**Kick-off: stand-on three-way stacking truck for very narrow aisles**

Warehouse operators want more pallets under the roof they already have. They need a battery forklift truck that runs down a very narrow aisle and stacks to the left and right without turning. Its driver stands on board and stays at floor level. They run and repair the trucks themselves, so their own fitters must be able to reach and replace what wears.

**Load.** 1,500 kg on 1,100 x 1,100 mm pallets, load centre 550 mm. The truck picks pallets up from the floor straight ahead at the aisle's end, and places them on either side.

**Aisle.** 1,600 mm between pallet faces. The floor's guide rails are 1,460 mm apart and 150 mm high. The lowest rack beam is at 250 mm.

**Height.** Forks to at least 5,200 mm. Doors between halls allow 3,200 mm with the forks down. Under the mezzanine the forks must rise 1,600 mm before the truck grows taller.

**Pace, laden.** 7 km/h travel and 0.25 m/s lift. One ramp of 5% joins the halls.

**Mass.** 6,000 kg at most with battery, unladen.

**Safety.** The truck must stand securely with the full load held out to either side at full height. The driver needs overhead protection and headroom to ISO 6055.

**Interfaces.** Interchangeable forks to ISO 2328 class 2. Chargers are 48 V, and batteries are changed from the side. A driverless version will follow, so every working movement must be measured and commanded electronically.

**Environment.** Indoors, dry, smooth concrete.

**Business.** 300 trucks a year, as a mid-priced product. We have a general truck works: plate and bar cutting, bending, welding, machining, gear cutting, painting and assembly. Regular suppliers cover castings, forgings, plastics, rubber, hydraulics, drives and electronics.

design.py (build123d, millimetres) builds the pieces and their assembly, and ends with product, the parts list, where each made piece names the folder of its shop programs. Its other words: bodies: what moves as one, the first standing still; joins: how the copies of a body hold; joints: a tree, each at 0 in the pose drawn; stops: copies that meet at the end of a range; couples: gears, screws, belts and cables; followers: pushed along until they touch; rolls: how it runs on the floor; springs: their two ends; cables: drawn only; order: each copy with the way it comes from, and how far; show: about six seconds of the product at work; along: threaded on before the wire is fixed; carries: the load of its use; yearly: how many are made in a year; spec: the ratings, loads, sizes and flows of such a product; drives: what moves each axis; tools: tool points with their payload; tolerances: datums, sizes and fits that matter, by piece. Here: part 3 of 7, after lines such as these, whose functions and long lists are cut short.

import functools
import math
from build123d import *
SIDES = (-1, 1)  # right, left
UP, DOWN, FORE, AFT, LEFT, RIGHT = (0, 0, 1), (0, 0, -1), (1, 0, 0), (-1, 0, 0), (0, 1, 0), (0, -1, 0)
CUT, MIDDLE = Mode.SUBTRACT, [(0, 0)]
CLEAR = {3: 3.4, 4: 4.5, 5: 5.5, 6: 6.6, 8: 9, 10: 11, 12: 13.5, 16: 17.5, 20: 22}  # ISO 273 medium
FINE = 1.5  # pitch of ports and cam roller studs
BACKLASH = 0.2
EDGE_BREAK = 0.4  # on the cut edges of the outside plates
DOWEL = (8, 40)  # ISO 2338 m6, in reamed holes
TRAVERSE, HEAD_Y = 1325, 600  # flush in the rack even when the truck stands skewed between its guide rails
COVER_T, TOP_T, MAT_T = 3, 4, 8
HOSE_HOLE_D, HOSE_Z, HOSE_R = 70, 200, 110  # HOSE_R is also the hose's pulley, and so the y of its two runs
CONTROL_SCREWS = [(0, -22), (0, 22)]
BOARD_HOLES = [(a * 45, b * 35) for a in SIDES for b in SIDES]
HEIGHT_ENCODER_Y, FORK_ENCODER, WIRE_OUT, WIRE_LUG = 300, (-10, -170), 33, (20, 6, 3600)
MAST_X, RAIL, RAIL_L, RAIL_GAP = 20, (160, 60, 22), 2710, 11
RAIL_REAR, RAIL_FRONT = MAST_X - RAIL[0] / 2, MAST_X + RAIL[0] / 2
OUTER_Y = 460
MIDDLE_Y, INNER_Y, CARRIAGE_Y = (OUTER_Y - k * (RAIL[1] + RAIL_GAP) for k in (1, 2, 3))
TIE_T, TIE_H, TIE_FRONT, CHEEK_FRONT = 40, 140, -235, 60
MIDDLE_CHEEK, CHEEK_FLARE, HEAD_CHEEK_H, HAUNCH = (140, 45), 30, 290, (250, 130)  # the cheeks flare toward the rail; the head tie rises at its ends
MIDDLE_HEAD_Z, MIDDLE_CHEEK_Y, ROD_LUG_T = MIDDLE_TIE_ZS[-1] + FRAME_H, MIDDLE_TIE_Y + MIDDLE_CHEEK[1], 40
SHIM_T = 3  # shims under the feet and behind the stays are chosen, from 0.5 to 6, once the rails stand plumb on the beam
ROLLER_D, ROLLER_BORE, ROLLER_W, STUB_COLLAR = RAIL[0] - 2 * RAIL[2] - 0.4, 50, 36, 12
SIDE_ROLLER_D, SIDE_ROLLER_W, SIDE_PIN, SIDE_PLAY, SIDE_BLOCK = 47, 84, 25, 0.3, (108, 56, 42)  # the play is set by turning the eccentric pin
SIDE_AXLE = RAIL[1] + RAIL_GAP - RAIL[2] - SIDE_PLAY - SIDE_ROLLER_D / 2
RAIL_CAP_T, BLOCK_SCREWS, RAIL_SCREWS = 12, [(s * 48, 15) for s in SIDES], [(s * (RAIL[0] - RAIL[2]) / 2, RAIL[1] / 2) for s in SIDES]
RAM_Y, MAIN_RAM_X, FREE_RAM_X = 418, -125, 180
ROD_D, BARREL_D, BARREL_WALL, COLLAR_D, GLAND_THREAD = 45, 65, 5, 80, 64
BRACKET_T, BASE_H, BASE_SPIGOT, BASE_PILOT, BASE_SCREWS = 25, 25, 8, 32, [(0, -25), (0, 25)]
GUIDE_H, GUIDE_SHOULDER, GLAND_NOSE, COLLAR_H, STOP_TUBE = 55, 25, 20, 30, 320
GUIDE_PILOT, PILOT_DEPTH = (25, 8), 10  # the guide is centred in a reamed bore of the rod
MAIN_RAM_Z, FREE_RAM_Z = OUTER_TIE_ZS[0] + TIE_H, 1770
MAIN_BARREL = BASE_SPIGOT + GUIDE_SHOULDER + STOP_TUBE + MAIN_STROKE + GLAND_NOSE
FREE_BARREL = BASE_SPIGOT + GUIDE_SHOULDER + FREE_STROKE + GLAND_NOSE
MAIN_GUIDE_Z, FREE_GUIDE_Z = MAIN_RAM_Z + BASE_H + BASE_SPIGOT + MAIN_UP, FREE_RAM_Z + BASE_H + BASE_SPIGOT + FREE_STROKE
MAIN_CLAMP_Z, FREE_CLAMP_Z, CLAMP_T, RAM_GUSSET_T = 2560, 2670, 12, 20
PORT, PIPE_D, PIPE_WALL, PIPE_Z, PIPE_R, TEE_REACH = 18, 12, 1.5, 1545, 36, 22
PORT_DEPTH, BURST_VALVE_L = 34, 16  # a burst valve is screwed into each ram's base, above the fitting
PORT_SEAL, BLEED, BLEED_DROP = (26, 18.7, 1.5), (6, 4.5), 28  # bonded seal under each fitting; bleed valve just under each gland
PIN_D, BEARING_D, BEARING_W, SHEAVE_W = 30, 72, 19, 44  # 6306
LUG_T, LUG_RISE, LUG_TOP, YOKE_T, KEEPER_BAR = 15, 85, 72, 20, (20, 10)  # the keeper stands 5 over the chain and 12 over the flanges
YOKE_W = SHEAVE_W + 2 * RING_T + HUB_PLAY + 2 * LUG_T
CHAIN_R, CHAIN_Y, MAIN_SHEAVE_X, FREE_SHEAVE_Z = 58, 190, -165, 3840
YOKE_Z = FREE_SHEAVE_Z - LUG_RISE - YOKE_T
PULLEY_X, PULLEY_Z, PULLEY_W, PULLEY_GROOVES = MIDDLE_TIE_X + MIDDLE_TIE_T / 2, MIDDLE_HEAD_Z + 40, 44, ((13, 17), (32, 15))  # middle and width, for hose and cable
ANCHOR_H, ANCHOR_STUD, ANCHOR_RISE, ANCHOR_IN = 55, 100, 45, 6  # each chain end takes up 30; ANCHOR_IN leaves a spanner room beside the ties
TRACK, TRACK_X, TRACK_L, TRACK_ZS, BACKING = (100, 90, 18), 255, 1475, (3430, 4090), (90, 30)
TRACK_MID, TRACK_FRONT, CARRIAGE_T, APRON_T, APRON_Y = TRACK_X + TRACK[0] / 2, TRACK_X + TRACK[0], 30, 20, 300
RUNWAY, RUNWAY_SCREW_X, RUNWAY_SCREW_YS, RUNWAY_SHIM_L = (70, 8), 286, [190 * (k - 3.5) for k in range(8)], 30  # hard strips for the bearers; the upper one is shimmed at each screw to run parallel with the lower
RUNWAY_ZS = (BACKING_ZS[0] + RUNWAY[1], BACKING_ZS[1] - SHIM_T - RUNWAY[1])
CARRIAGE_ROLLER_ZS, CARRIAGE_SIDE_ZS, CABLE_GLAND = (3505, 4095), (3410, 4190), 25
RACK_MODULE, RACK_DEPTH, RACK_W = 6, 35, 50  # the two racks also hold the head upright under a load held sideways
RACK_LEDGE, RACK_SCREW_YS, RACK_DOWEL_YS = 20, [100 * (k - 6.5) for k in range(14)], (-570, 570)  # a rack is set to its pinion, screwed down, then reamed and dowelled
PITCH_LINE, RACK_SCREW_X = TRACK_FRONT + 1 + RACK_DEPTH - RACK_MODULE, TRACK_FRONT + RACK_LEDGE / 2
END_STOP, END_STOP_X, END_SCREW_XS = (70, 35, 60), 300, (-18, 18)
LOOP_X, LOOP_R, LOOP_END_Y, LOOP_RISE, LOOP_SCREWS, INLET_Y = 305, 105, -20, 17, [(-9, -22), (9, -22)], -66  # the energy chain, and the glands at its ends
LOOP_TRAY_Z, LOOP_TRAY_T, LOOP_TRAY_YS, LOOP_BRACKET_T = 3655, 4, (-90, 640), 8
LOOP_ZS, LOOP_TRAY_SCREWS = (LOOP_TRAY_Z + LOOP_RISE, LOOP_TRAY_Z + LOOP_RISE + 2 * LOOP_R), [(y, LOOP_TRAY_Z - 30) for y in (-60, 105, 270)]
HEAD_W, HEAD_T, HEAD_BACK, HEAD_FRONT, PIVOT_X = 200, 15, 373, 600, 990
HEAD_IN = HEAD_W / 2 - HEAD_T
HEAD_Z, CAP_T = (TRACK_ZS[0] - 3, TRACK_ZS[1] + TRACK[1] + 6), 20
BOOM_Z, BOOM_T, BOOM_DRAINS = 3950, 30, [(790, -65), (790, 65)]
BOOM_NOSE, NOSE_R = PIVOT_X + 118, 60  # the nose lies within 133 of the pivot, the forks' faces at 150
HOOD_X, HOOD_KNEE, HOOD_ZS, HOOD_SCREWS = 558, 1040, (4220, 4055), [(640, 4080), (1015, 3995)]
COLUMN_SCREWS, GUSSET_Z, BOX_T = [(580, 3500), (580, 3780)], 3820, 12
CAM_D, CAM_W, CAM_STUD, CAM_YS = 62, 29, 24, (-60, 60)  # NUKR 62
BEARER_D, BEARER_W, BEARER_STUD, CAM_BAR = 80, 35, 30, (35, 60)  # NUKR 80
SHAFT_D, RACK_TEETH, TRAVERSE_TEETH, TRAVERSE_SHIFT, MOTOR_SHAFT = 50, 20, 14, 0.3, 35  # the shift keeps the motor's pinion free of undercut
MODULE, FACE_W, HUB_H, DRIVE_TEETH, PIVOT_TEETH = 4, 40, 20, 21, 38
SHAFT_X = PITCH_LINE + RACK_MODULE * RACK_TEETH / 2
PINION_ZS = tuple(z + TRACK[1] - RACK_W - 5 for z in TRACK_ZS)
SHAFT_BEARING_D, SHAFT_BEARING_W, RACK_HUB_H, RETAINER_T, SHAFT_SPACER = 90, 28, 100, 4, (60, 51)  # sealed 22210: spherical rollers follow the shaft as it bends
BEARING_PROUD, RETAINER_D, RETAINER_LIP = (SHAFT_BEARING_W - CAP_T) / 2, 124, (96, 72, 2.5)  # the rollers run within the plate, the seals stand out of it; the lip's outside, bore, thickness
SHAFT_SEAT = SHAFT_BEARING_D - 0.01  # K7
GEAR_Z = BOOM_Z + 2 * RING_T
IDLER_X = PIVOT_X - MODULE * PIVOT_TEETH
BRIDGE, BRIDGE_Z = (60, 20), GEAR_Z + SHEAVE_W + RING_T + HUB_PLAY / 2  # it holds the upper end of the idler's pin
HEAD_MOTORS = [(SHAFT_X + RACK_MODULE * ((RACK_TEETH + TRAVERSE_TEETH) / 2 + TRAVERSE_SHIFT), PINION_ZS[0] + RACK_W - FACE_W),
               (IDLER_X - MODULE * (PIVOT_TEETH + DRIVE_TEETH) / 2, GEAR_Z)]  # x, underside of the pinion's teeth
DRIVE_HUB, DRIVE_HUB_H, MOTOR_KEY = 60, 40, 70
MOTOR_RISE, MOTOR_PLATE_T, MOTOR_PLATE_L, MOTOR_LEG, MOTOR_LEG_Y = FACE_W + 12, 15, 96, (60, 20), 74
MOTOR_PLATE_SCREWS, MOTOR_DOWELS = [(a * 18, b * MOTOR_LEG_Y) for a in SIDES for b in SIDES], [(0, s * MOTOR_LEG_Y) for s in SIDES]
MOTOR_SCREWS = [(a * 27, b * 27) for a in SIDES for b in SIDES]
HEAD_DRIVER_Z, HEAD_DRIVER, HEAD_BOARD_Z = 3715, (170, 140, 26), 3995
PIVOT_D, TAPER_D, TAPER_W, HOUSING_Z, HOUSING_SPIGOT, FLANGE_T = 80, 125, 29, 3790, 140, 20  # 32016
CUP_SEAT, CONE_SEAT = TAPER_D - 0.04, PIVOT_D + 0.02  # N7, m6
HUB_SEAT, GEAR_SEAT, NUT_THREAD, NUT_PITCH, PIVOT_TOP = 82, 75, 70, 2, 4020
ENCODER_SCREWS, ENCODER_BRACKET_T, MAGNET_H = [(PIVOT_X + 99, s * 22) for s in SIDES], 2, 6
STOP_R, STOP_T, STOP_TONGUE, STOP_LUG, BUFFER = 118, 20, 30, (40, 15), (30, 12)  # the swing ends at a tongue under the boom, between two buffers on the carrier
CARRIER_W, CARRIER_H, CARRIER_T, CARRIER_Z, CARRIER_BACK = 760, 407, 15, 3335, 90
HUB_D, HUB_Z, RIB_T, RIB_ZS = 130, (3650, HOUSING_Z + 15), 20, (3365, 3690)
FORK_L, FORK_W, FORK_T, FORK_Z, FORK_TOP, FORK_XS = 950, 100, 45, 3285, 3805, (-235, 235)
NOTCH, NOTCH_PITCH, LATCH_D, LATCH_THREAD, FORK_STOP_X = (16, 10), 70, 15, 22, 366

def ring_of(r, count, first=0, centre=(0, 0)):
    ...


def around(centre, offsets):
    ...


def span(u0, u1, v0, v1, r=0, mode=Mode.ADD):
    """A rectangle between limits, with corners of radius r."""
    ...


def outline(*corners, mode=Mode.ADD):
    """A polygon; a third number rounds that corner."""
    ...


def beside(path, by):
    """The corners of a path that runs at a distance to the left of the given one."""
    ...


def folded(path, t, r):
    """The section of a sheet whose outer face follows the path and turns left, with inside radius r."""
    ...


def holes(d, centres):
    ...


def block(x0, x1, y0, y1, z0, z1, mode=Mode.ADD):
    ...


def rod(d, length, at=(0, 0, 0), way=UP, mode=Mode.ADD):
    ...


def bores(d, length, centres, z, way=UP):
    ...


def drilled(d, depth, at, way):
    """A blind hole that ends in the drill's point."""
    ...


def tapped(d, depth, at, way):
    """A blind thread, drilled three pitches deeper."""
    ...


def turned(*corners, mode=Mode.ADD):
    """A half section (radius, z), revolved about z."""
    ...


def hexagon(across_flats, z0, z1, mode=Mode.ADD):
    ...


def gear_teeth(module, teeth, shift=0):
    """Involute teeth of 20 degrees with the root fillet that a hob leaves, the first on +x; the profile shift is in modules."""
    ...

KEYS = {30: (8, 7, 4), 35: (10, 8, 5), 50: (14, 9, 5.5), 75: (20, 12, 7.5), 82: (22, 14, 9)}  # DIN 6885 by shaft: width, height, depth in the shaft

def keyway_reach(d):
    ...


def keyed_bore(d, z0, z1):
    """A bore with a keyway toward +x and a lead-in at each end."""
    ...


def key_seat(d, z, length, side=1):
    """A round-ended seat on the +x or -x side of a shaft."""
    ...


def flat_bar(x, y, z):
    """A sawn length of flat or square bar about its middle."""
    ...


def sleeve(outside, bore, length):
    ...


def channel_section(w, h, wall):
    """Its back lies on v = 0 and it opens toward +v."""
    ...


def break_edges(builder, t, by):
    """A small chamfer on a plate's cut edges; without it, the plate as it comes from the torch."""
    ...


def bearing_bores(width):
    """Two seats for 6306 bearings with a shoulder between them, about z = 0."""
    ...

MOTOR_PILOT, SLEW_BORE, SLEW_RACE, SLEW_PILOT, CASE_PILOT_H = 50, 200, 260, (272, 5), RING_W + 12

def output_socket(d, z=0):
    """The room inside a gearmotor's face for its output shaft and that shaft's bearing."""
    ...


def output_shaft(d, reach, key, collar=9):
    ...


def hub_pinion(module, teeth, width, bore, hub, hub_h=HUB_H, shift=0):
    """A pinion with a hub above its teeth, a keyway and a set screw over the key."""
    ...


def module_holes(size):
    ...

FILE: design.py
def make_side_block():
    w, h, depth = SIDE_BLOCK
    with BuildPart() as bracket:
        block(-w / 2, w / 2, -h / 2, h / 2, 0, depth)
        block(-SIDE_ROLLER_W / 2 - 0.1, SIDE_ROLLER_W / 2 + 0.1, -SIDE_ROLLER_D / 2 - 1, SIDE_ROLLER_D / 2 + 1, 0, depth, CUT)
        rod(SIDE_PIN, w, (-w / 2, 0, SIDE_AXLE), FORE)
        for x, z in BLOCK_SCREWS:
            rod(6, 14, (x, h / 2, z), RIGHT, CUT)
    return bracket.part


def make_side_roller():
    r, w = SIDE_ROLLER_D / 2, SIDE_ROLLER_W / 2
    with BuildPart() as roller:
        turned((SIDE_PIN / 2 + 0.05, -w), (r, -w, 2), (r, w, 2), (SIDE_PIN / 2 + 0.05, w))
    return roller.part


def make_mast_roller_race():
    with BuildPart() as race:
        turned((ROLLER_BORE / 2, 1), (ROLLER_BORE / 2 + 1, 0), (36, 0), (36, 8), (41, 8), (41, ROLLER_W - 8), (36, ROLLER_W - 8), (36, ROLLER_W), (ROLLER_BORE / 2, ROLLER_W))
    return race.part


def make_mast_roller():
    r, w = ROLLER_D / 2, ROLLER_W
    with BuildPart() as roller:
        turned((36.05, 0), (r, 0, 1.5), (r, w, 1.5), (36.05, w), (36.05, w - 7.95), (41.05, w - 7.95), (41.05, 7.95), (36.05, 7.95))
    return roller.part


def ram_seat(x):
    """The holes for a cylinder's pilot and screws."""
    holes(BASE_PILOT + 0.4, [(x, RAM_Y)])
    holes(CLEAR[8], around((x, RAM_Y), BASE_SCREWS))


def rail_corner(y):
    """The corner between a plate's inner edge and the outer rail, cut off at 45 degrees so that the middle rail passes"""
    edge = OUTER_Y - RAIL[1]
    return (RAIL_REAR - (edge - y), y), (RAIL_REAR, edge)


def make_ram_shelf():
    inside = MIDDLE_CHEEK_Y + 4
    with BuildPart() as shelf:
        with BuildSketch():
            outline((TIE_FRONT, inside), *rail_corner(inside), (RAIL_REAR, OUTER_Y), (TIE_FRONT, OUTER_Y))
            ram_seat(MAIN_RAM_X)
        extrude(amount=BRACKET_T / 2, both=True)
    return shelf.part


def make_main_ram_clamp():
    with BuildPart() as clamp:
        with BuildSketch():
            outline(*rail_corner(RAM_Y - 40), (RAIL_REAR, RAM_Y + 46), (MAIN_RAM_X - 46, RAM_Y + 46, 40), (MAIN_RAM_X - 46, RAM_Y - 40, 30))
            holes(BARREL_D + 0.5, [(MAIN_RAM_X, RAM_Y)])
        extrude(amount=CLAMP_T / 2, both=True)
    return clamp.part


def ram_arm():
    """The outline of an arm from the inner rail's front flange, round the other rails, to a free-lift cylinder."""
    root, tip, clear = INNER_Y - RAIL[1] + 2, FREE_RAM_X + 41, RAIL_FRONT + 4
    outline((RAIL_FRONT, root), (RAIL_FRONT + 60, root, 20), (tip, RAM_Y - 60, 40), (tip, RAM_Y + 44, 36), (clear, RAM_Y + 44, 10), (clear, INNER_Y + 2), (RAIL_FRONT, INNER_Y - 2))


def make_ram_foot():
    with BuildPart() as foot:
        with BuildSketch():
            ram_arm()
            ram_seat(FREE_RAM_X)
            holes(CLEAR[16], [(FREE_RAM_X - CHAIN_R, RAM_Y)])
        extrude(amount=BRACKET_T / 2, both=True)
    return foot.part


def make_free_ram_clamp():
    with BuildPart() as clamp:
        with BuildSketch():
            ram_arm()
            holes(BARREL_D + 0.5, [(FREE_RAM_X, RAM_Y)])
            span(RAIL_FRONT - 10, FREE_RAM_X - CHAIN_R + 13, RAM_Y - 22, RAM_Y + 60, r=6, mode=CUT)
        extrude(amount=CLAMP_T / 2, both=True)
    return clamp.part


def make_ram_gusset():
    with BuildPart() as gusset:
        with BuildSketch(Plane.XZ):
            outline((0, 0), (0, -110), (15, -110), (70, -15), (70, 0))
        extrude(amount=RAM_GUSSET_T / 2, both=True)
    return gusset.part


def make_rod_lug():  # its rear corner is cut off to pass the outer mast's frame
    rear, tip = RAIL_REAR - MIDDLE_CHEEK[0], OUTER_Y - 8
    with BuildPart() as lug:
        with BuildSketch():
            outline((RAIL_REAR, MIDDLE_CHEEK_Y), (RAIL_REAR, MIDDLE_Y), (RAIL_REAR - 30, tip, 20), (rear + tip - MIDDLE_Y, tip, 20), (rear, MIDDLE_Y), (rear, MIDDLE_CHEEK_Y))
            holes(CLEAR[16], [(MAIN_RAM_X, RAM_Y)])
        extrude(amount=ROD_LUG_T / 2, both=True)
    return lug.part


def anchor_lug(tail, nose):
    with BuildPart() as lug:
        with BuildSketch():
            outline((-tail, -35), (nose, -35, 20), (nose, 35, 20), (-tail, 35))
            holes(CLEAR[16], [(0, 0)])
        extrude(amount=BRACKET_T)
    return lug.part


def make_anchor_lug():
    return anchor_lug(46, 20)


def make_frame_lug():  # it lies under the whole flat of the box, and is 6 clear of the middle ties
    return anchor_lug(96, 16)

def make_sheave_lug():
    tip = KEEPER_BAR[0] / 2
    with BuildPart() as lug:
        with BuildSketch():
            outline((-28, -LUG_RISE), (28, -LUG_RISE), (28, 25, 60), (tip, LUG_TOP), (-tip, LUG_TOP), (-28, 25, 60))
            holes(PIN_D, MIDDLE)
        extrude(amount=LUG_T / 2, both=True)
        tapped(6, 14, (0, LUG_TOP, 0), RIGHT)
    return lug.part


LUG_SCREWS = [(0, s * (YOKE_W - LUG_T) / 2) for s in SIDES]


def make_chain_keeper():  # a slack chain cannot pass between it and the sheave's flanges
    with BuildPart() as keeper:
        block(-KEEPER_BAR[0] / 2, KEEPER_BAR[0] / 2, -YOKE_W / 2, YOKE_W / 2, 0, KEEPER_BAR[1])
        bores(CLEAR[6], KEEPER_BAR[1], LUG_SCREWS, 0)
    return keeper.part


PULLEY_RIM = HOSE_R + 11


def make_pulley_lug():
    foot, top = MIDDLE_HEAD_Z - PULLEY_Z, PULLEY_RIM + 3
    with BuildPart() as lug:
        with BuildSketch(Plane.YZ):
            outline((-45, foot), (45, foot), (KEEPER_BAR[0] / 2, top), (-KEEPER_BAR[0] / 2, top))
            holes(CLEAR[16], MIDDLE)
        extrude(amount=-LUG_T)
    return lug.part


def make_hose_keeper():
    return flat_bar(LUG_T + PULLEY_W, *KEEPER_BAR)


def make_hose_pulley_hub():
    with BuildPart() as hub:
        turned((8, 0), (25, 0), (25, 1.9), (20, 1.9), (20, PULLEY_W - 1.9), (25, PULLEY_W - 1.9), (25, PULLEY_W), (8, PULLEY_W))
    return hub.part


def make_hose_pulley():
    grooves = [corner for at, w in PULLEY_GROOVES for corner in ((PULLEY_RIM, at - w / 2), (HOSE_R - w / 2, at - w / 2, 7), (HOSE_R - w / 2, at + w / 2, 7), (PULLEY_RIM, at + w / 2))]
    with BuildPart() as pulley:
        turned((20.05, 2), (PULLEY_RIM, 2), *grooves, (PULLEY_RIM, PULLEY_W - 2), (20.05, PULLEY_W - 2))
    return pulley.part


def make_yoke_plate():
    with BuildPart() as plate:
        with BuildSketch():
            RectangleRounded(60, YOKE_W + 16, 4)
            holes(CLEAR[16], [(0, 0)])
        extrude(amount=YOKE_T)
    return plate.part


def make_sheave():
    w, tread = SHEAVE_W / 2, CHAIN_R - 8
    with BuildPart() as sheave:
        turned((0, -w), (59, -w), (60, 1 - w), (60, 4 - w), (tread, 4 - w), (tread, w - 4), (60, w - 4), (60, w - 1), (59, w), (0, w))
        bearing_bores(SHEAVE_W)
    return sheave.part


CLIP_GROOVE, CLIP_GROOVE_W, CLIP_T, CLIP_PLAY = 28.6, 1.6, 1.5, 0.4  # DIN 471, 30 mm; head and clip each stand off their lug by the play


def headed_pin(width):
    """A pin with a head and a circlip groove, for a fork of this width about z = 0."""
    r, end = PIN_D / 2 - 0.01, width / 2 + CLIP_PLAY
    with BuildPart() as pin:
        turned((0, -end - 5), (18.5, -end - 5), (19, -end - 4.5), (19, -end), (r, -end), (r, end), (CLIP_GROOVE / 2, end), (CLIP_GROOVE / 2, end + CLIP_GROOVE_W), (r, end + CLIP_GROOVE_W),
               (r, end + 5), (r - 1, end + 6), (0, end + 6))
    return pin.part


def make_sheave_pin():
    return headed_pin(YOKE_W)


def make_circlip():
    with BuildPart() as clip:
        with BuildSketch():
            Circle(17.8)
            span(-7, 7, 12, 19.3)
            holes(CLIP_GROOVE, [(0, 0)])
            span(-1, 1, 0, 20, mode=CUT)
        extrude(amount=CLIP_T)
    return clip.part


def make_chain_anchor():
    with BuildPart() as anchor:
        block(-10, 10, -18, 18, 0, ANCHOR_H)
        rod(16, ANCHOR_STUD, way=DOWN)
        rod(8, 42, (0, -21, ANCHOR_H - 14), LEFT)
    return anchor.part


# ---------------------------------------------------------------- cylinders

BORE_D = BARREL_D - 2 * BARREL_WALL
MAIN_ROD, FREE_ROD = MIDDLE_HEAD_Z - MAIN_GUIDE_Z - GUIDE_H, YOKE_Z - FREE_GUIDE_Z - GUIDE_H
SEAL_Z, SEAL_W, WIPER_H, GLAND_FLANGE, COLLAR_LAP = 12, 6, 7, 12, 14
O_RING_Z, O_RING_GROOVE, GLAND_PITCH, SPANNER_HOLE = -11, 50.2, 2, 5
O_GROOVE_ZS, BACK_UP_T = (O_RING_Z - 2, O_RING_Z + 3.5), 1.4  # a back-up ring closes the gap on the side away from the oil
STOP_TUBE_D, STOP_TUBE_WALL, OIL_WAY, GUIDE_POCKET = 50, 2, 7, 28
SEAL_LEAD = (2, 3.4)  # the taper of 30 degrees that leads a seal in: wide, long


def make_ram_base():
    r, pilot, spigot = BARREL_D / 2, BASE_PILOT / 2, BORE_D / 2 - 0.15
    with BuildPart() as base:
        top = BASE_H + BASE_SPIGOT
        turned((5, -BRACKET_T), (pilot - 1, -BRACKET_T), (pilot, 1 - BRACKET_T), (pilot, 0), (r - 1, 0), (r, 1), (r, BASE_H), (spigot, BASE_H), (spigot, top - 1), (spigot - 1, top), (5, top))
        drilled(PORT - FINE, PORT_DEPTH + 5, (0, 0, -BRACKET_T), UP)
        rod(PORT, PORT_DEPTH, (0, 0, -BRACKET_T), UP, CUT)
        for at in BASE_SCREWS:
            tapped(8, 14, (*at, 0), UP)
    return base.part


def make_back_up_ring():  # it is cut through, to open over the gland's nose
    with BuildPart() as ring:
        add(sleeve(BORE_D, O_RING_GROOVE, BACK_UP_T))
        block(0, BORE_D, -0.25, 0.25, 0, BACK_UP_T, CUT)
    return ring.part


def make_burst_valve():
    with BuildPart() as valve:
        add(sleeve(PORT, 9, BURST_VALVE_L))
        hexagon(10, 0, 5, CUT)
    return valve.part


def ram_barrel(length):
    """Its mouth leads the gland's ring in; the bleed valve sits at the highest point of the oil."""
    r, bore = BARREL_D / 2, BORE_D / 2
    with BuildPart() as barrel:
        turned((bore, 0), (r, 0), (r, length), (bore + SEAL_LEAD[0], length), (bore, length - SEAL_LEAD[1]))
        rod(BLEED[0], r, (0, 0, length - BLEED_DROP), RIGHT, CUT)
    return barrel.part


def make_main_barrel():
    return ram_barrel(MAIN_BARREL)


def make_free_barrel():
    return ram_barrel(FREE_BARREL)


def make_bleed_valve():
    with BuildPart() as valve:
        rod(*BLEED, way=DOWN)
        hexagon(9, 0, 7)
        turned((0, 7), (2.5, 7), (2.5, 11), (3.5, 12), (2.5, 15), (0, 15))
    return valve.part


def make_ram_collar():
    r, lap, thread = COLLAR_D / 2, BARREL_D / 2 + 0.15, GLAND_THREAD / 2
    with BuildPart() as collar:
        turned((lap, -COLLAR_LAP), (r - 1, -COLLAR_LAP), (r, 1 - COLLAR_LAP), (r, COLLAR_H - 1), (r - 1, COLLAR_H), (thread, COLLAR_H), (thread, 0), (lap, 0))
    return collar.part


def make_gland():
    r, nose, thread, bore, top = COLLAR_D / 2, BORE_D / 2 - 0.1, GLAND_THREAD / 2, ROD_D / 2 + 0.05, COLLAR_H + GLAND_FLANGE
    with BuildPart() as gland:
        turned((bore, 1 - GLAND_NOSE), (bore + 0.5, -GLAND_NOSE), (nose - 1, -GLAND_NOSE), (nose, 1 - GLAND_NOSE), (nose, 4), (thread - 1.5, 4), (thread, 5.5), (thread, COLLAR_H - 5), (thread - 1.5, COLLAR_H - 5), (thread - 1.5, COLLAR_H),
               (r, COLLAR_H), (r, top - 1), (r - 1, top), (ROD_D / 2 + 5, top), (ROD_D / 2 + 5, top - WIPER_H), (bore, top - WIPER_H))
        turned((0, SEAL_Z), (ROD_D / 2 + 4, SEAL_Z), (ROD_D / 2 + 4, SEAL_Z + SEAL_W), (0, SEAL_Z + SEAL_W), mode=CUT)
        turned((O_RING_GROOVE / 2, O_GROOVE_ZS[0]), (r, O_GROOVE_ZS[0]), (r, O_GROOVE_ZS[1]), (O_RING_GROOVE / 2, O_GROOVE_ZS[1]), mode=CUT)
        for at in ring_of(34, 2):
            drilled(SPANNER_HOLE, 6, (*at, top), DOWN)
    return gland.part


def make_o_ring():
    with BuildPart() as ring:
        Torus(26.5, 1.5)
    return ring.part


def make_ram_guide():
    r, neck, pilot, top = BORE_D / 2 - 0.15, ROD_D / 2 - 0.5, GUIDE_PILOT[0] / 2 - 0.01, GUIDE_H + GUIDE_PILOT[1]
    with BuildPart() as guide:
        turned((GUIDE_POCKET / 2, 0), (r - 1, 0), (r, 1), (r, GUIDE_SHOULDER), (neck, GUIDE_SHOULDER), (neck, GUIDE_H), (pilot, GUIDE_H), (pilot, top - 0.8), (pilot - 0.8, top),
               (CLEAR[16] / 2, top), (CLEAR[16] / 2, GUIDE_H - 15), (GUIDE_POCKET / 2, GUIDE_H - 15))
        rod(OIL_WAY, BORE_D, (-BORE_D / 2, 0, GUIDE_SHOULDER + 8), FORE, CUT)
    return guide.part


def make_stop_tube():
    with BuildPart() as tube:
        add(sleeve(STOP_TUBE_D, STOP_TUBE_D - 2 * STOP_TUBE_WALL, STOP_TUBE))
        rod(OIL_WAY, STOP_TUBE_D, (-STOP_TUBE_D / 2, 0, 12), FORE, CUT)
    return tube.part


def ram_rod(length):
    """Its top is tapered to lead the seal and the wiper on."""
    r = ROD_D / 2
    with BuildPart() as plunger:
        turned((0, 0), (r, 0), (r, length - SEAL_LEAD[1]), (r - SEAL_LEAD[0], length), (0, length))
        tapped(16, PILOT_DEPTH + 32, (0, 0, 0), UP)
        drilled(GUIDE_PILOT[0] - 0.5, PILOT_DEPTH, (0, 0, 0), UP)
        rod(GUIDE_PILOT[0], PILOT_DEPTH, mode=CUT)
        tapped(16, 35, (0, 0, length), DOWN)
    return plunger.part


def make_main_rod():
    return ram_rod(MAIN_ROD)


def make_free_rod():
    return ram_rod(FREE_ROD)


PORT_DROP = BRACKET_T + PORT_SEAL[2]
UNION_L, ELBOW_DROP, PIPE_SEAT = 32, MAIN_RAM_Z - PORT_DROP - HOSE_Z, 10


def port_stud():
    """The threaded end of a fitting, DIN 3852 form A, M18 x 1.5, pointing to -z; it seals on a flat face by a bonded washer."""
    rod(PORT, 12, way=DOWN)
    hexagon(24, 0, 10)


def make_union():
    with BuildPart() as union:
        port_stud()
        rod(18, UNION_L)
        hexagon(22, 16, UNION_L)
        rod(9, UNION_L + 12, (0, 0, -12), UP, CUT)
        rod(PIPE_D, PIPE_SEAT, (0, 0, UNION_L), DOWN, CUT)
    return union.part


def make_elbow():
    with BuildPart() as elbow:
        port_stud()
        rod(20, ELBOW_DROP)
        block(-12, 12, -12, 12, ELBOW_DROP - 12, ELBOW_DROP + 12)
        rod(22, TEE_REACH + 10, (0, 0, ELBOW_DROP), LEFT)
        rod(10, ELBOW_DROP + 18, (0, 0, -12), UP, CUT)
        rod(9, TEE_REACH + 10, (0, 0, ELBOW_DROP), LEFT, CUT)
        rod(PIPE_D, PIPE_SEAT, (0, TEE_REACH + 10, ELBOW_DROP), RIGHT, CUT)
    return elbow.part


def make_tee():
    with BuildPart() as tee:
        rod(22, 2 * TEE_REACH, (0, -TEE_REACH, 0), LEFT)
        rod(20, 30, way=AFT)
        rod(9, 2 * TEE_REACH, (0, -TEE_REACH, 0), LEFT, CUT)
        rod(8, 30, way=AFT, mode=CUT)
        for s in SIDES:
            rod(PIPE_D, PIPE_SEAT, (0, s * TEE_REACH, 0), (0, -s, 0), CUT)
    return tee.part


PIPE_START = TEE_REACH - PIPE_SEAT
MAIN_PIPE_L = RAM_Y - TEE_REACH - 10 + PIPE_SEAT - PIPE_START
PIPE_PATH = [(0, PIPE_START, 0), (0, RAM_Y, 0), (0, RAM_Y, FREE_RAM_Z - PORT_DROP - UNION_L + PIPE_SEAT - PIPE_Z)]


def make_main_pipe():
    return sleeve(PIPE_D, PIPE_D - 2 * PIPE_WALL, MAIN_PIPE_L)


def make_cross_pipe():
    with BuildPart() as pipe:
        with BuildLine():
            FilletPolyline(*PIPE_PATH, radius=PIPE_R)
        with BuildSketch(Plane(PIPE_PATH[0], z_dir=LEFT)):
            Circle(PIPE_D / 2)
            Circle(PIPE_D / 2 - PIPE_WALL, mode=CUT)
        sweep()
    return pipe.part


# ---------------------------------------------------------------- carriage

APRON_X = TRACK_X - APRON_T
CARRIAGE_TOP = TRACK_ZS[1] + TRACK[1]


def make_carriage_plate():
    with BuildPart() as plate:
        with BuildSketch(Plane.XZ):
            low, high = (z + s * (SIDE_BLOCK[1] / 2 + 6) for z, s in zip(CARRIAGE_SIDE_ZS, SIDES))
            outline((RAIL_REAR + 10, low, 20), (RAIL_FRONT, low, 60), (APRON_X, TRACK_ZS[0] + 10), (APRON_X, CARRIAGE_TOP - 20), (RAIL_FRONT, high, 60), (RAIL_REAR + 10, high, 20))
        extrude(amount=CARRIAGE_T / 2, both=True)
    return plate.part


def make_apron():
    with BuildPart() as apron:
        with BuildSketch(Plane.YZ):
            span(-APRON_Y, APRON_Y, TRACK_ZS[0], CARRIAGE_TOP - 10, r=5)
            holes(CABLE_GLAND, [(INLET_Y, LOOP_ZS[0])])
            holes(6, LOOP_TRAY_SCREWS)
        extrude(amount=APRON_T)
    return apron.part


def make_track():
    with BuildPart() as track:
        with BuildSketch():
            channel_section(*TRACK)
        extrude(amount=TRACK_L / 2, both=True)
    return track.part


END_STOP_Y = TRAVERSE / 2 + BEARER_D / 2 + END_STOP[1] / 2
RUNWAY_FRONT, RUNWAY_SCREWS = TRACK_X + BACKING[0], [(RUNWAY_SCREW_X, y) for y in RUNWAY_SCREW_YS]


def make_backing_bar():  # welded along a track's back, it carries the runway and keeps the open channel from twisting
    with BuildPart() as bar:
        block(TRACK_X, TRACK_X + BACKING[0], -TRACK_L / 2, TRACK_L / 2, 0, BACKING[1])
        bores(10, BACKING[1], [(END_STOP_X + x, s * END_STOP_Y) for x in END_SCREW_XS for s in SIDES], 0)
        bores(8, BACKING[1], RUNWAY_SCREWS, 0)
    return bar.part


def make_runway():  # 450 HB bears 2000 MPa under a roller; the bearer gives 720
    end = END_STOP_Y - END_STOP[1] / 2 - 1
    with BuildPart() as strip:
        with BuildSketch():
            span(RUNWAY_FRONT - RUNWAY[0], RUNWAY_FRONT, -end, end)
            holes(CLEAR[8], RUNWAY_SCREWS)
        extrude(amount=RUNWAY[1])
    return strip.part


def make_runway_shim():  # chosen from 0.5 to 6
    with BuildPart() as shim:
        with BuildSketch():
            span(RUNWAY_FRONT - RUNWAY[0], RUNWAY_FRONT, -RUNWAY_SHIM_L / 2, RUNWAY_SHIM_L / 2, r=3)
            holes(CLEAR[8], [(RUNWAY_SCREW_X, 0)])
        extrude(amount=SHIM_T)
    return shim.part


def make_rack_ledge():
    with BuildPart() as ledge:
        block(-RACK_LEDGE / 2, RACK_LEDGE / 2, -TRACK_L / 2, TRACK_L / 2, -RACK_LEDGE, 0)
        bores(CLEAR[8], RACK_LEDGE, [(0, y) for y in RACK_SCREW_YS], 0, DOWN)
        bores(DOWEL[0], RACK_LEDGE, [(0, y) for y in RACK_DOWEL_YS], 0, DOWN)
    return ledge.part


RACK_PITCH = math.pi * RACK_MODULE
RACK_GAPS = [HEAD_Y + k * RACK_PITCH for k in range(-70, 7)]


def make_rack():
    slope, half = math.tan(math.radians(20)), RACK_PITCH / 4 + BACKLASH / 2
    edge = [(x, y + s * (half + x * slope)) for y in RACK_GAPS for s, x in ((-1, RACK_MODULE), (-1, -1.25 * RACK_MODULE), (1, -1.25 * RACK_MODULE), (1, RACK_MODULE))]
    with BuildPart() as rack:
        with BuildSketch() as profile:
            outline((RACK_MODULE - RACK_DEPTH, TRACK_L / 2), (RACK_MODULE - RACK_DEPTH, -TRACK_L / 2), (RACK_MODULE, -TRACK_L / 2), *edge, (RACK_MODULE, TRACK_L / 2))
            fillet(profile.vertices().group_by(Axis.X)[1], RACK_MODULE / 4)  # the roots
        extrude(amount=RACK_W)
        for y in RACK_SCREW_YS:
            tapped(8, 24, (RACK_SCREW_X - PITCH_LINE, y, 0), UP)
        bores(DOWEL[0], RACK_W, [(RACK_SCREW_X - PITCH_LINE, y) for y in RACK_DOWEL_YS], 0)
    return rack.part


def make_carriage_lug():
    with BuildPart() as lug:
        with BuildSketch():
            back = TRACK_X - FREE_RAM_X - CHAIN_R
            outline((back, -60), (back, 60), (-15, 25, 15), (-15, -25, 15))
            holes(CLEAR[16], [(0, 0)])
        extrude(amount=BRACKET_T)
    return lug.part


def make_end_stop():
    length, width, height = END_STOP
    with BuildPart() as stop:
        block(-length / 2, length / 2, -width / 2, width / 2, 0, height)
        bores(CLEAR[10], height, [(x, 0) for x in END_SCREW_XS], 0)
    return stop.part


def make_wire_lug():  # for the draw wire that reads the forks' height
    width, t, _ = WIRE_LUG
    with BuildPart() as lug:
        block(-width / 2, width / 2, CARRIAGE_T - CARRIAGE_Y - FORK_ENCODER[1], 10, 0, t)
        bores(CLEAR[4], t, MIDDLE, 0)
    return lug.part


def make_chain_tray():
    t, top, lip = LOOP_TRAY_T, LOOP_TRAY_Z, LOOP_X + 26
    with BuildPart() as tray:
        with BuildSketch(Plane.XZ.offset(-LOOP_TRAY_YS[1])):
            folded([(LOOP_X, top), (TRACK_X, top), (TRACK_X, top - 45)], t, t)
            folded([(LOOP_X, top - t), (lip, top - t), (lip, top + 24)], t, t)
        extrude(amount=LOOP_TRAY_YS[1] - LOOP_TRAY_YS[0])
        bores(4, t, around((LOOP_X, LOOP_END_Y), LOOP_SCREWS), top, DOWN)
        for y, z in LOOP_TRAY_SCREWS:
            rod(CLEAR[6], t, (TRACK_X, y, z), FORE, CUT)
    return tray.part


def make_chain_end():  # the energy chain leaves it toward +y
    with BuildPart() as end:
        block(-19, 19, -32, 18, 0, 3)
        for s in SIDES:
            block(s * 15, s * 19, -4, 18, 0, LOOP_RISE + 14)
        bores(CLEAR[4], 3, LOOP_SCREWS, 0)
    return end.part


# ---------------------------------------------------------------- head, drawn about its middle plane

HOOD_SLOPE = (HOOD_ZS[0] - HOOD_ZS[1]) / (HOOD_KNEE - HOOD_X)
BOOM_UNDER = BOOM_Z - BOOM_T
HOUSING_BOLTS = ring_of(86, 6)
RETAINER_SCREWS = ring_of(54, 3)
BACK_ZS, BOX_FRONT = (PINION_ZS[0] + RACK_W + 8, PINION_ZS[1] - RACK_LEDGE - 5), PIVOT_X - STOP_R + STOP_T / 2
CAM_BAR_ZS = (RUNWAY_ZS[0] + BEARER_D / 2 + 0.02, RUNWAY_ZS[1] - BEARER_D / 2 - 1)  # the lower bearer carries the head, the upper keeps it down; the two rack pinions keep it upright
CAM_X = [TRACK_X + TRACK[2] + CAM_D / 2 + 0.05, TRACK_FRONT - TRACK[2] - CAM_D / 2 - 0.05]  # the lower rollers push on the rear flange, the upper pull on the front one


def hood_z(x):
    return HOOD_ZS[0] - HOOD_SLOPE * (x - HOOD_X)


def make_head_side():
    clear = PITCH_LINE + RACK_MODULE + 3  # of the racks
    with BuildPart() as side:
        with BuildSketch(Plane.XZ):
            outline((clear, HEAD_Z[0]), (HEAD_FRONT, HEAD_Z[0]), (HEAD_FRONT, BOOM_Z), (HOOD_KNEE, BOOM_Z), (HOOD_KNEE, HOOD_ZS[1] - 8), (HOOD_X + 80, HEAD_Z[1]), (clear, HEAD_Z[1]),
                    (clear, BACK_ZS[1], 4), (HEAD_BACK, BACK_ZS[1]), (HEAD_BACK, BACK_ZS[0]), (clear, BACK_ZS[0], 4))
            holes(6, HOOD_SCREWS + COLUMN_SCREWS)
        extrude(amount=HEAD_T / 2, both=True)
    return side.part


def make_head_back():  # the column's shear web; it also carries and cools the driver
    with BuildPart() as back:
        with BuildSketch(Plane.YZ):
            span(-HEAD_IN, HEAD_IN, *BACK_ZS)
            holes(6, around((0, HEAD_DRIVER_Z), [(v, u) for u, v in module_holes(HEAD_DRIVER)]))
            holes(CABLE_GLAND, [(INLET_Y, LOOP_ZS[1])])
        extrude(amount=HEAD_T)
        for at in around((0, HEAD_BOARD_Z), BOARD_HOLES):
            tapped(3, 9, (HEAD_T, *at), AFT)
    return back.part


RIB_SLOT, HEAD_RIB_ZS = 84, (BACK_ZS[0], BACK_ZS[1] - BOX_T)


def make_head_rib():  # at each end of the web, it spreads the shear along the sides; the pinion's hub enters by its slot
    with BuildPart() as rib:
        with BuildSketch():
            span(HEAD_BACK + HEAD_T, SHAFT_X + 52, -HEAD_IN, HEAD_IN)
            with Locations((SHAFT_X + RIB_SLOT / 2, 0)):
                SlotOverall(2 * RIB_SLOT, RIB_SLOT, mode=CUT)
        extrude(amount=BOX_T)
    return rib.part


def make_chain_bracket():
    with BuildPart() as bracket:
        with BuildSketch():
            span(LOOP_X - 22, HEAD_BACK, LOOP_END_Y - 32, LOOP_END_Y + 18)
            holes(4, around((LOOP_X, LOOP_END_Y), LOOP_SCREWS))
        extrude(amount=LOOP_BRACKET_T)
    return bracket.part


def make_cable_gland():
    with BuildPart() as gland:
        rod(CABLE_GLAND, 15, way=DOWN)
        hexagon(30, 0, 6)
        turned((0, 6), (14, 6), (14, 26, 5), (0, 26))
        rod(14, 41, (0, 0, -15), UP, CUT)
    return gland.part


def motor_seat(x):
    """The threads and dowel holes for a gearmotor's stool."""
    holes(8, around((x, 0), MOTOR_PLATE_SCREWS))
    holes(DOWEL[0], around((x, 0), MOTOR_DOWELS))


def head_cap(cam_x, front, motor_x=None):
    with BuildPart() as cap:
        with BuildSketch():
            outline((TRACK_X + 7, -HEAD_W / 2, 20), (front, -HEAD_W / 2), (front, HEAD_W / 2), (TRACK_X + 7, HEAD_W / 2, 20))
            holes(CAM_STUD, [(cam_x, y) for y in CAM_YS])
            holes(SHAFT_SEAT, [(SHAFT_X, 0)])
            holes(5, around((SHAFT_X, 0), RETAINER_SCREWS))
            if motor_x:
                motor_seat(motor_x)
        extrude(amount=CAP_T)
    return cap.part


def make_head_bottom():
    return head_cap(CAM_X[0], HEAD_FRONT, HEAD_MOTORS[0][0])


def make_head_top():
    return head_cap(CAM_X[1], HOOD_X - 2)


def make_cam_bar():
    with BuildPart() as bar:
        Box(CAM_BAR[0], HEAD_W - 10, CAM_BAR[1])
        rod(BEARER_STUD, CAM_BAR[0], (-CAM_BAR[0] / 2, 0, 0), FORE, CUT)
    return bar.part


def roller_stud(thread, w):
    r, face = thread / 2, thread / 2 + 6
    with BuildPart() as stud:
        turned((0, 1 - thread), (r, 1 - thread), (r, 0), (face, 0), (face, 4), (face - 3, 4), (face - 3, w), (face, w), (face, w + 4), (0, w + 4))
        hexagon(10, w - 2, w + 4, CUT)
    return stud.part


def stud_roller(d, thread, w):
    face = thread / 2 + 6.05
    with BuildPart() as roller:
        turned((face - 3, 4.05), (face, 4.05), (face, 2), (d / 2, 2, 1), (d / 2, w + 2, 1), (face, w + 2), (face, w - 0.05), (face - 3, w - 0.05))
    return roller.part


def make_cam_stud():
    return roller_stud(CAM_STUD, CAM_W)


def make_cam_roller():
    return stud_roller(CAM_D, CAM_STUD, CAM_W)


def make_bearer_stud():
    return roller_stud(BEARER_STUD, BEARER_W)


def make_bearer_roller():
    return stud_roller(BEARER_D, BEARER_STUD, BEARER_W)


def make_boom_floor():
    with BuildPart() as floor:
        with BuildSketch():
            outline((HEAD_FRONT, -HEAD_W / 2), (BOOM_NOSE - 6, -HEAD_W / 2, NOSE_R - 4), (BOOM_NOSE - 6, HEAD_W / 2, NOSE_R - 4), (HEAD_FRONT, HEAD_W / 2))
            holes(HOUSING_SPIGOT, [(PIVOT_X, 0)])
            holes(PIN_D, [(IDLER_X, 0)])
            holes(12, around((PIVOT_X, 0), HOUSING_BOLTS))
            holes(DRIVE_HUB + 6, [(HEAD_MOTORS[1][0], 0)])
            motor_seat(HEAD_MOTORS[1][0])
            holes(5, ENCODER_SCREWS)
            holes(CLEAR[6], BOOM_DRAINS)
        extrude(amount=-BOOM_T)
    return floor.part


IDLER_SPAN = BRIDGE_Z + BRIDGE[1] - BOOM_UNDER


def make_idler_bridge():  # drilled in line with the floor
    with BuildPart() as bridge:
        block(-BRIDGE[0] / 2, BRIDGE[0] / 2, -HEAD_IN, HEAD_IN, 0, BRIDGE[1])
        bores(PIN_D, BRIDGE[1], MIDDLE, 0)
    return bridge.part


def make_idler_pin():
    return headed_pin(IDLER_SPAN)


def make_boom_gusset():
    with BuildPart() as gusset:
        with BuildSketch(Plane.XZ):
            outline((HEAD_FRONT, BOOM_UNDER), (HEAD_FRONT, GUSSET_Z), (BOX_FRONT + 10, GUSSET_Z, 15), (PIVOT_X - 56, BOOM_UNDER - 15), (PIVOT_X - 56, BOOM_UNDER))
        extrude(amount=HEAD_T / 2, both=True)
    return gusset.part


def make_box_back():  # with the floor, the gussets, the bottom and the swing stop it closes a box that takes the twist of a load held sideways
    return flat_bar(BOX_T, 2 * HEAD_IN, BOOM_UNDER - GUSSET_Z)


def make_box_bottom():  # notched for the pliers under the idler's pin
    with BuildPart() as bottom:
        with BuildSketch():
            span(HEAD_FRONT + BOX_T, BOX_FRONT - STOP_T, -HEAD_IN, HEAD_IN)
            span(IDLER_X - 25, BOX_FRONT + 25, -25, 25, r=20, mode=CUT)
        extrude(amount=BOX_T)
    return bottom.part


def make_swing_stop():
    tip, knee = RIB_ZS[1] + RIB_T + 6, RIB_ZS[1] + RIB_T + STOP_LUG[0] + 2
    half = [(STOP_TONGUE / 2, tip, 3), (STOP_TONGUE / 2, knee), (35, GUSSET_Z, 10), (HEAD_IN, GUSSET_Z), (HEAD_IN, BOOM_UNDER)]
    with BuildPart() as wall:
        with BuildSketch(Plane.YZ):
            outline(*half, *[(-y, *rest) for y, *rest in half[::-1]])
        extrude(amount=-STOP_T)
    return wall.part


def motor_leg(height):
    """Two of them, welded under a motor plate, make a stool that is dowelled to the head."""
    length, t = MOTOR_LEG
    with BuildPart() as leg:
        block(-length / 2, length / 2, -t / 2, t / 2, -height, 0)
        bores(CLEAR[8], height, [(x, 0) for x, y in MOTOR_PLATE_SCREWS if y > 0], 0, DOWN)
        drilled(DOWEL[0], DOWEL[1] / 2 + 4, (0, 0, -height), UP)
    return leg.part


def make_traverse_leg():
    return motor_leg(HEAD_MOTORS[0][1] + MOTOR_RISE - HEAD_Z[0])


def make_rotation_leg():
    return motor_leg(GEAR_Z + MOTOR_RISE - BOOM_Z)


def make_motor_plate():
    with BuildPart() as plate:
        with BuildSketch():
            RectangleRounded(MOTOR_PLATE_L, 2 * MOTOR_LEG_Y + MOTOR_LEG[1], 5)
            holes(MOTOR_PILOT, [(0, 0)])
            holes(CLEAR[8], MOTOR_PLATE_SCREWS + MOTOR_SCREWS)
        extrude(amount=MOTOR_PLATE_T)
    return plate.part


def gearmotor_face():
    rod(MOTOR_PILOT - 0.1, 8, way=DOWN)
    output_socket(MOTOR_SHAFT)
    bores(8, 16, MOTOR_SCREWS, 0)


def make_traverse_motor():
    with BuildPart() as motor:
        turned((0, 0), (45, 0), (45, 100), (41, 100), (41, 210), (43, 210), (43, 250, 5), (28, 250), (28, 270, 4), (0, 270))
        block(-14, 14, 38, 58, 175, 205)
        gearmotor_face()
    return motor.part


def make_rotation_motor():
    with BuildPart() as motor:
        with BuildSketch():
            RectangleRounded(110, 110, 16)
        extrude(amount=105)
        rod(70, 150, (-53, 0, 52), AFT)
        block(-185, -157, 31, 51, 38, 66)
        gearmotor_face()
    return motor.part


MOTOR_REACH = MOTOR_PLATE_T + MOTOR_RISE + DRIVE_HUB_H


def make_gearmotor_shaft():  # its collar runs down to the pinion, which sits teeth first
    return output_shaft(MOTOR_SHAFT, MOTOR_REACH, MOTOR_KEY, MOTOR_REACH - FACE_W - DRIVE_HUB_H)


def make_drive_pinion():
    return hub_pinion(MODULE, DRIVE_TEETH, FACE_W, MOTOR_SHAFT, DRIVE_HUB, DRIVE_HUB_H)


def make_traverse_pinion():
    return hub_pinion(RACK_MODULE, TRAVERSE_TEETH, FACE_W, MOTOR_SHAFT, DRIVE_HUB, DRIVE_HUB_H, TRAVERSE_SHIFT)

def make_rack_pinion():
    return hub_pinion(RACK_MODULE, RACK_TEETH, RACK_W, SHAFT_D, 76, RACK_HUB_H)


SHAFT_ZS, SHAFT_KEY = (HEAD_Z[0] - CAP_T - BEARING_PROUD, HEAD_Z[1] + CAP_T + BEARING_PROUD), 140
SHAFT_KEY_ZS = (PINION_ZS[0] + 5 + SHAFT_KEY / 2, PINION_ZS[1] + RACK_W - 5 - SHAFT_KEY / 2)
SPACER_ZS = ((SHAFT_ZS[0] + SHAFT_BEARING_W, PINION_ZS[0]), (PINION_ZS[1] + RACK_W, SHAFT_ZS[1] - SHAFT_BEARING_W))


def make_pinion_shaft():  # ground bar, h6
    with BuildPart() as shaft:
        rod(SHAFT_D, SHAFT_ZS[1] - SHAFT_ZS[0], (0, 0, SHAFT_ZS[0]))
        for z in SHAFT_KEY_ZS:
            key_seat(SHAFT_D, z, SHAFT_KEY)
    return shaft.part


def make_lower_spacer():
    return sleeve(*SHAFT_SPACER, SPACER_ZS[0][1] - SPACER_ZS[0][0])


def make_upper_spacer():
    return sleeve(*SHAFT_SPACER, SPACER_ZS[1][1] - SPACER_ZS[1][0])


HUB_ENDS, MIDDLE_SPACER, SPACER_SLIT = (PINION_ZS[0] + RACK_W + RACK_HUB_H, PINION_ZS[1] - RACK_HUB_H), (55, 2), KEYS[SHAFT_D][0] + 2


def make_middle_spacer():  # it carries the upper pinion; the lower key passes along its slit
    (d, wall), length = MIDDLE_SPACER, HUB_ENDS[1] - HUB_ENDS[0] - 0.5
    with BuildPart() as tube:
        add(sleeve(d, d - 2 * wall, length))
        block(0, d, -SPACER_SLIT / 2, SPACER_SLIT / 2, 0, length, CUT)
    return tube.part


def make_bearing_retainer():  # a flanged cap over the end of the outer ring
    (outside, bore, t), recess = RETAINER_LIP, SHAFT_BEARING_D / 2 + 0.25
    with BuildPart() as ring:
        turned((recess + 0.5, 0), (RETAINER_D / 2, 0), (RETAINER_D / 2, RETAINER_T), (outside / 2, RETAINER_T), (outside / 2, BEARING_PROUD + t), (bore / 2, BEARING_PROUD + t),
               (bore / 2, BEARING_PROUD), (recess, BEARING_PROUD), (recess, 0.5))
        bores(CLEAR[5], RETAINER_T, RETAINER_SCREWS, 0)
    return ring.part


def make_idler_gear():
    with BuildPart() as gear:
        with BuildSketch():
            gear_teeth(MODULE, PIVOT_TEETH)
        extrude(amount=SHEAVE_W / 2, both=True)
        bearing_bores(SHEAVE_W)
    return gear.part


TAPER_ZS, NUT_Z = (HUB_Z[1], BOOM_Z - TAPER_W), GEAR_Z + FACE_W + 8
HUB_KEY, GEAR_KEY = (HUB_Z[0] + 62, 100), (BOOM_Z + 26, 50)  # middle, length
GEAR_KEY_SEAT = (GEAR_KEY[0], GEAR_KEY[1] + KEYS[GEAR_SEAT][0])  # two square-ended keys bear along their whole length


def make_pivot_gear():
    low, high = BOOM_Z - GEAR_Z, NUT_Z - GEAR_Z
    with BuildPart() as gear:
        with BuildSketch():
            gear_teeth(MODULE, PIVOT_TEETH)
        extrude(amount=FACE_W)
        rod(98, high - low, (0, 0, low))
        keyed_bore(GEAR_SEAT, low, high)
        block(-keyway_reach(GEAR_SEAT), 0, -KEYS[GEAR_SEAT][0] / 2, KEYS[GEAR_SEAT][0] / 2, low, high, CUT)
    return gear.part


def make_pivot_housing():
    seat, shoulder, spigot, flange = CUP_SEAT / 2, TAPER_D / 2 - 6, HOUSING_SPIGOT / 2 - 0.03, BOOM_UNDER - FLANGE_T
    with BuildPart() as housing:
        turned((seat + 1, HOUSING_Z), (73, HOUSING_Z), (74, HOUSING_Z + 1), (74, flange), (98, flange), (99, flange + 1), (99, BOOM_UNDER), (spigot, BOOM_UNDER), (spigot, BOOM_Z - 1), (spigot - 1, BOOM_Z),
               (seat + 1, BOOM_Z), (seat, BOOM_Z - 1), (seat, TAPER_ZS[1]), (shoulder, TAPER_ZS[1]), (shoulder, TAPER_ZS[0] + TAPER_W), (seat, TAPER_ZS[0] + TAPER_W), (seat, HOUSING_Z + 1))
        bores(CLEAR[12], FLANGE_T, HOUSING_BOLTS, flange)
    return housing.part


def make_taper_cone():
    with BuildPart() as cone:
        turned((PIVOT_D / 2, 1.5), (PIVOT_D / 2 + 1.5, 0), (56, 0), (56, 7), (49, TAPER_W - 2), (PIVOT_D / 2, TAPER_W - 2))
    return cone.part


def make_taper_cup():
    with BuildPart() as cup:
        turned((56.05, 7), (TAPER_D / 2, 7), (TAPER_D / 2, TAPER_W - 1.5), (TAPER_D / 2 - 1.5, TAPER_W), (49.05, TAPER_W), (49.05, TAPER_W - 2))
    return cup.part


def make_pivot_shaft():
    hub, r, seat, thread, head = HUB_SEAT / 2 - 0.03, CONE_SEAT / 2, GEAR_SEAT / 2 - 0.01, NUT_THREAD / 2, HUB_Z[0] - 15
    with BuildPart() as shaft:
        turned((0, head), (49, head), (50, head + 1), (50, HUB_Z[0]), (hub, HUB_Z[0]), (hub, HOUSING_Z - 16), (r, HOUSING_Z - 15), (r, BOOM_Z - 3), (r - 1, BOOM_Z - 2), (seat, BOOM_Z - 2), (seat, NUT_Z - 5),
               (seat - 1, NUT_Z - 4), (thread - 1.5, NUT_Z - 4), (thread - 1.5, NUT_Z), (thread, NUT_Z), (thread, PIVOT_TOP - 1.5), (thread - 1.5, PIVOT_TOP), (0, PIVOT_TOP))
        key_seat(HUB_SEAT, *HUB_KEY)
        for side in SIDES:
            key_seat(GEAR_SEAT, *GEAR_KEY_SEAT, side)
        tapped(8, 12, (0, 0, PIVOT_TOP), DOWN)
    return shaft.part


def make_encoder_magnet():
    with BuildPart() as magnet:
        rod(8, 10, way=DOWN)
        hexagon(17, 0, MAGNET_H)
    return magnet.part


def make_lock_nut():
    with BuildPart() as nut:
        turned((NUT_THREAD / 2, 0), (46, 0), (46, 9), (43, 12), (NUT_THREAD / 2, 12))
        with PolarLocations(46, 4):
            Box(7, 8, 30, mode=CUT)
    return nut.part


ENCODER_Z = PIVOT_TOP + MAGNET_H + 18  # its face is 2 over the magnet


def make_encoder_bracket():
    leg, t = ENCODER_SCREWS[0][0] - 15, ENCODER_BRACKET_T
    with BuildPart() as bracket:
        with BuildSketch(Plane.XZ):
            folded([(leg, ENCODER_Z - 20), (leg, BOOM_Z), (ENCODER_SCREWS[0][0] + 10, BOOM_Z)], t, t)
            folded([(leg + t, ENCODER_Z - 20), (leg + t, ENCODER_Z + t), (PIVOT_X - 32, ENCODER_Z + t)], t, t)
        extrude(amount=32, both=True)
        bores(CLEAR[5], t, ENCODER_SCREWS, BOOM_Z)
        bores(CLEAR[4], t, around((PIVOT_X, 0), CONTROL_SCREWS), ENCODER_Z)
    return bracket.part


def make_angle_encoder():
    with BuildPart() as encoder:
        rod(56, 16, way=DOWN)
        bores(4, 10, CONTROL_SCREWS, 0, DOWN)
    return encoder.part


def make_column_cover():
    rear, front, side = COLUMN_SCREWS[0][0] - 13, HEAD_FRONT + 2 * COVER_T, HEAD_W / 2 + COVER_T
    with BuildPart() as cover:
        with BuildSketch(Plane.XY.offset(HEAD_Z[0] - CAP_T)):
            folded([(rear, -side), (front, -side), (front, side), (rear, side)], COVER_T, COVER_T)
        extrude(amount=GUSSET_Z - 3 - HEAD_Z[0] + CAP_T)
        for x, z in COLUMN_SCREWS:
            rod(CLEAR[6], 2 * side, (x, -side, z), LEFT, CUT)
    return cover.part


HOOD_SKIRT = BOOM_Z + 2


def make_hood_top():
    rear, nose, side = HOOD_X + 20, BOOM_NOSE - COVER_T, HEAD_W / 2
    with BuildPart() as top:
        with BuildSketch(Plane.XZ):
            folded(beside([(rear, hood_z(rear)), (HOOD_KNEE, HOOD_ZS[1]), (BOOM_NOSE, HOOD_ZS[1])], -COVER_T), COVER_T, COVER_T)
        extrude(amount=side, both=True)
        with BuildSketch(Plane.XY.offset(HOOD_SKIRT)):
            outline((HOOD_X, -side), (nose, -side, NOSE_R - COVER_T), (nose, side, NOSE_R - COVER_T), (HOOD_X, side))
        extrude(amount=HOOD_ZS[0] - HOOD_SKIRT, mode=Mode.INTERSECT)
    return top.part


def make_hood_side(edge=EDGE_BREAK):  # one strip, rolled round the nose
    side = HEAD_W / 2 + COVER_T
    with BuildPart() as strip:
        with BuildSketch(Plane.XY.offset(HOOD_SKIRT)):
            folded([(HOOD_X, -side), (BOOM_NOSE, -side), (BOOM_NOSE, side), (HOOD_X, side)], COVER_T, NOSE_R - COVER_T)
        extrude(amount=HOOD_ZS[0] - HOOD_SKIRT)
        with BuildSketch(Plane.XZ):
            outline((HOOD_X, HOOD_SKIRT), (BOOM_NOSE + 10, HOOD_SKIRT), (BOOM_NOSE + 10, HOOD_ZS[1]), (HOOD_KNEE, HOOD_ZS[1]), (HOOD_X, HOOD_ZS[0], 16))
            holes(CLEAR[6], HOOD_SCREWS)
        extrude(amount=HEAD_W, both=True, mode=Mode.INTERSECT)
        break_edges(strip, COVER_T, edge)
    return strip.part


# ---------------------------------------------------------------- fork carrier, drawn about the pivot with its face toward -y

CARRIER_FACE, CARRIER_TOP = CARRIER_BACK + CARRIER_T, CARRIER_Z + CARRIER_H
LATCH_Y, LATCH_SEAT, FORK_STOPS = CARRIER_T / 2 - CARRIER_FACE, FORK_TOP - 28, [(s * FORK_STOP_X, CARRIER_TOP - 13) for s in SIDES]
BUFFER_RISE = STOP_LUG[0] - 18
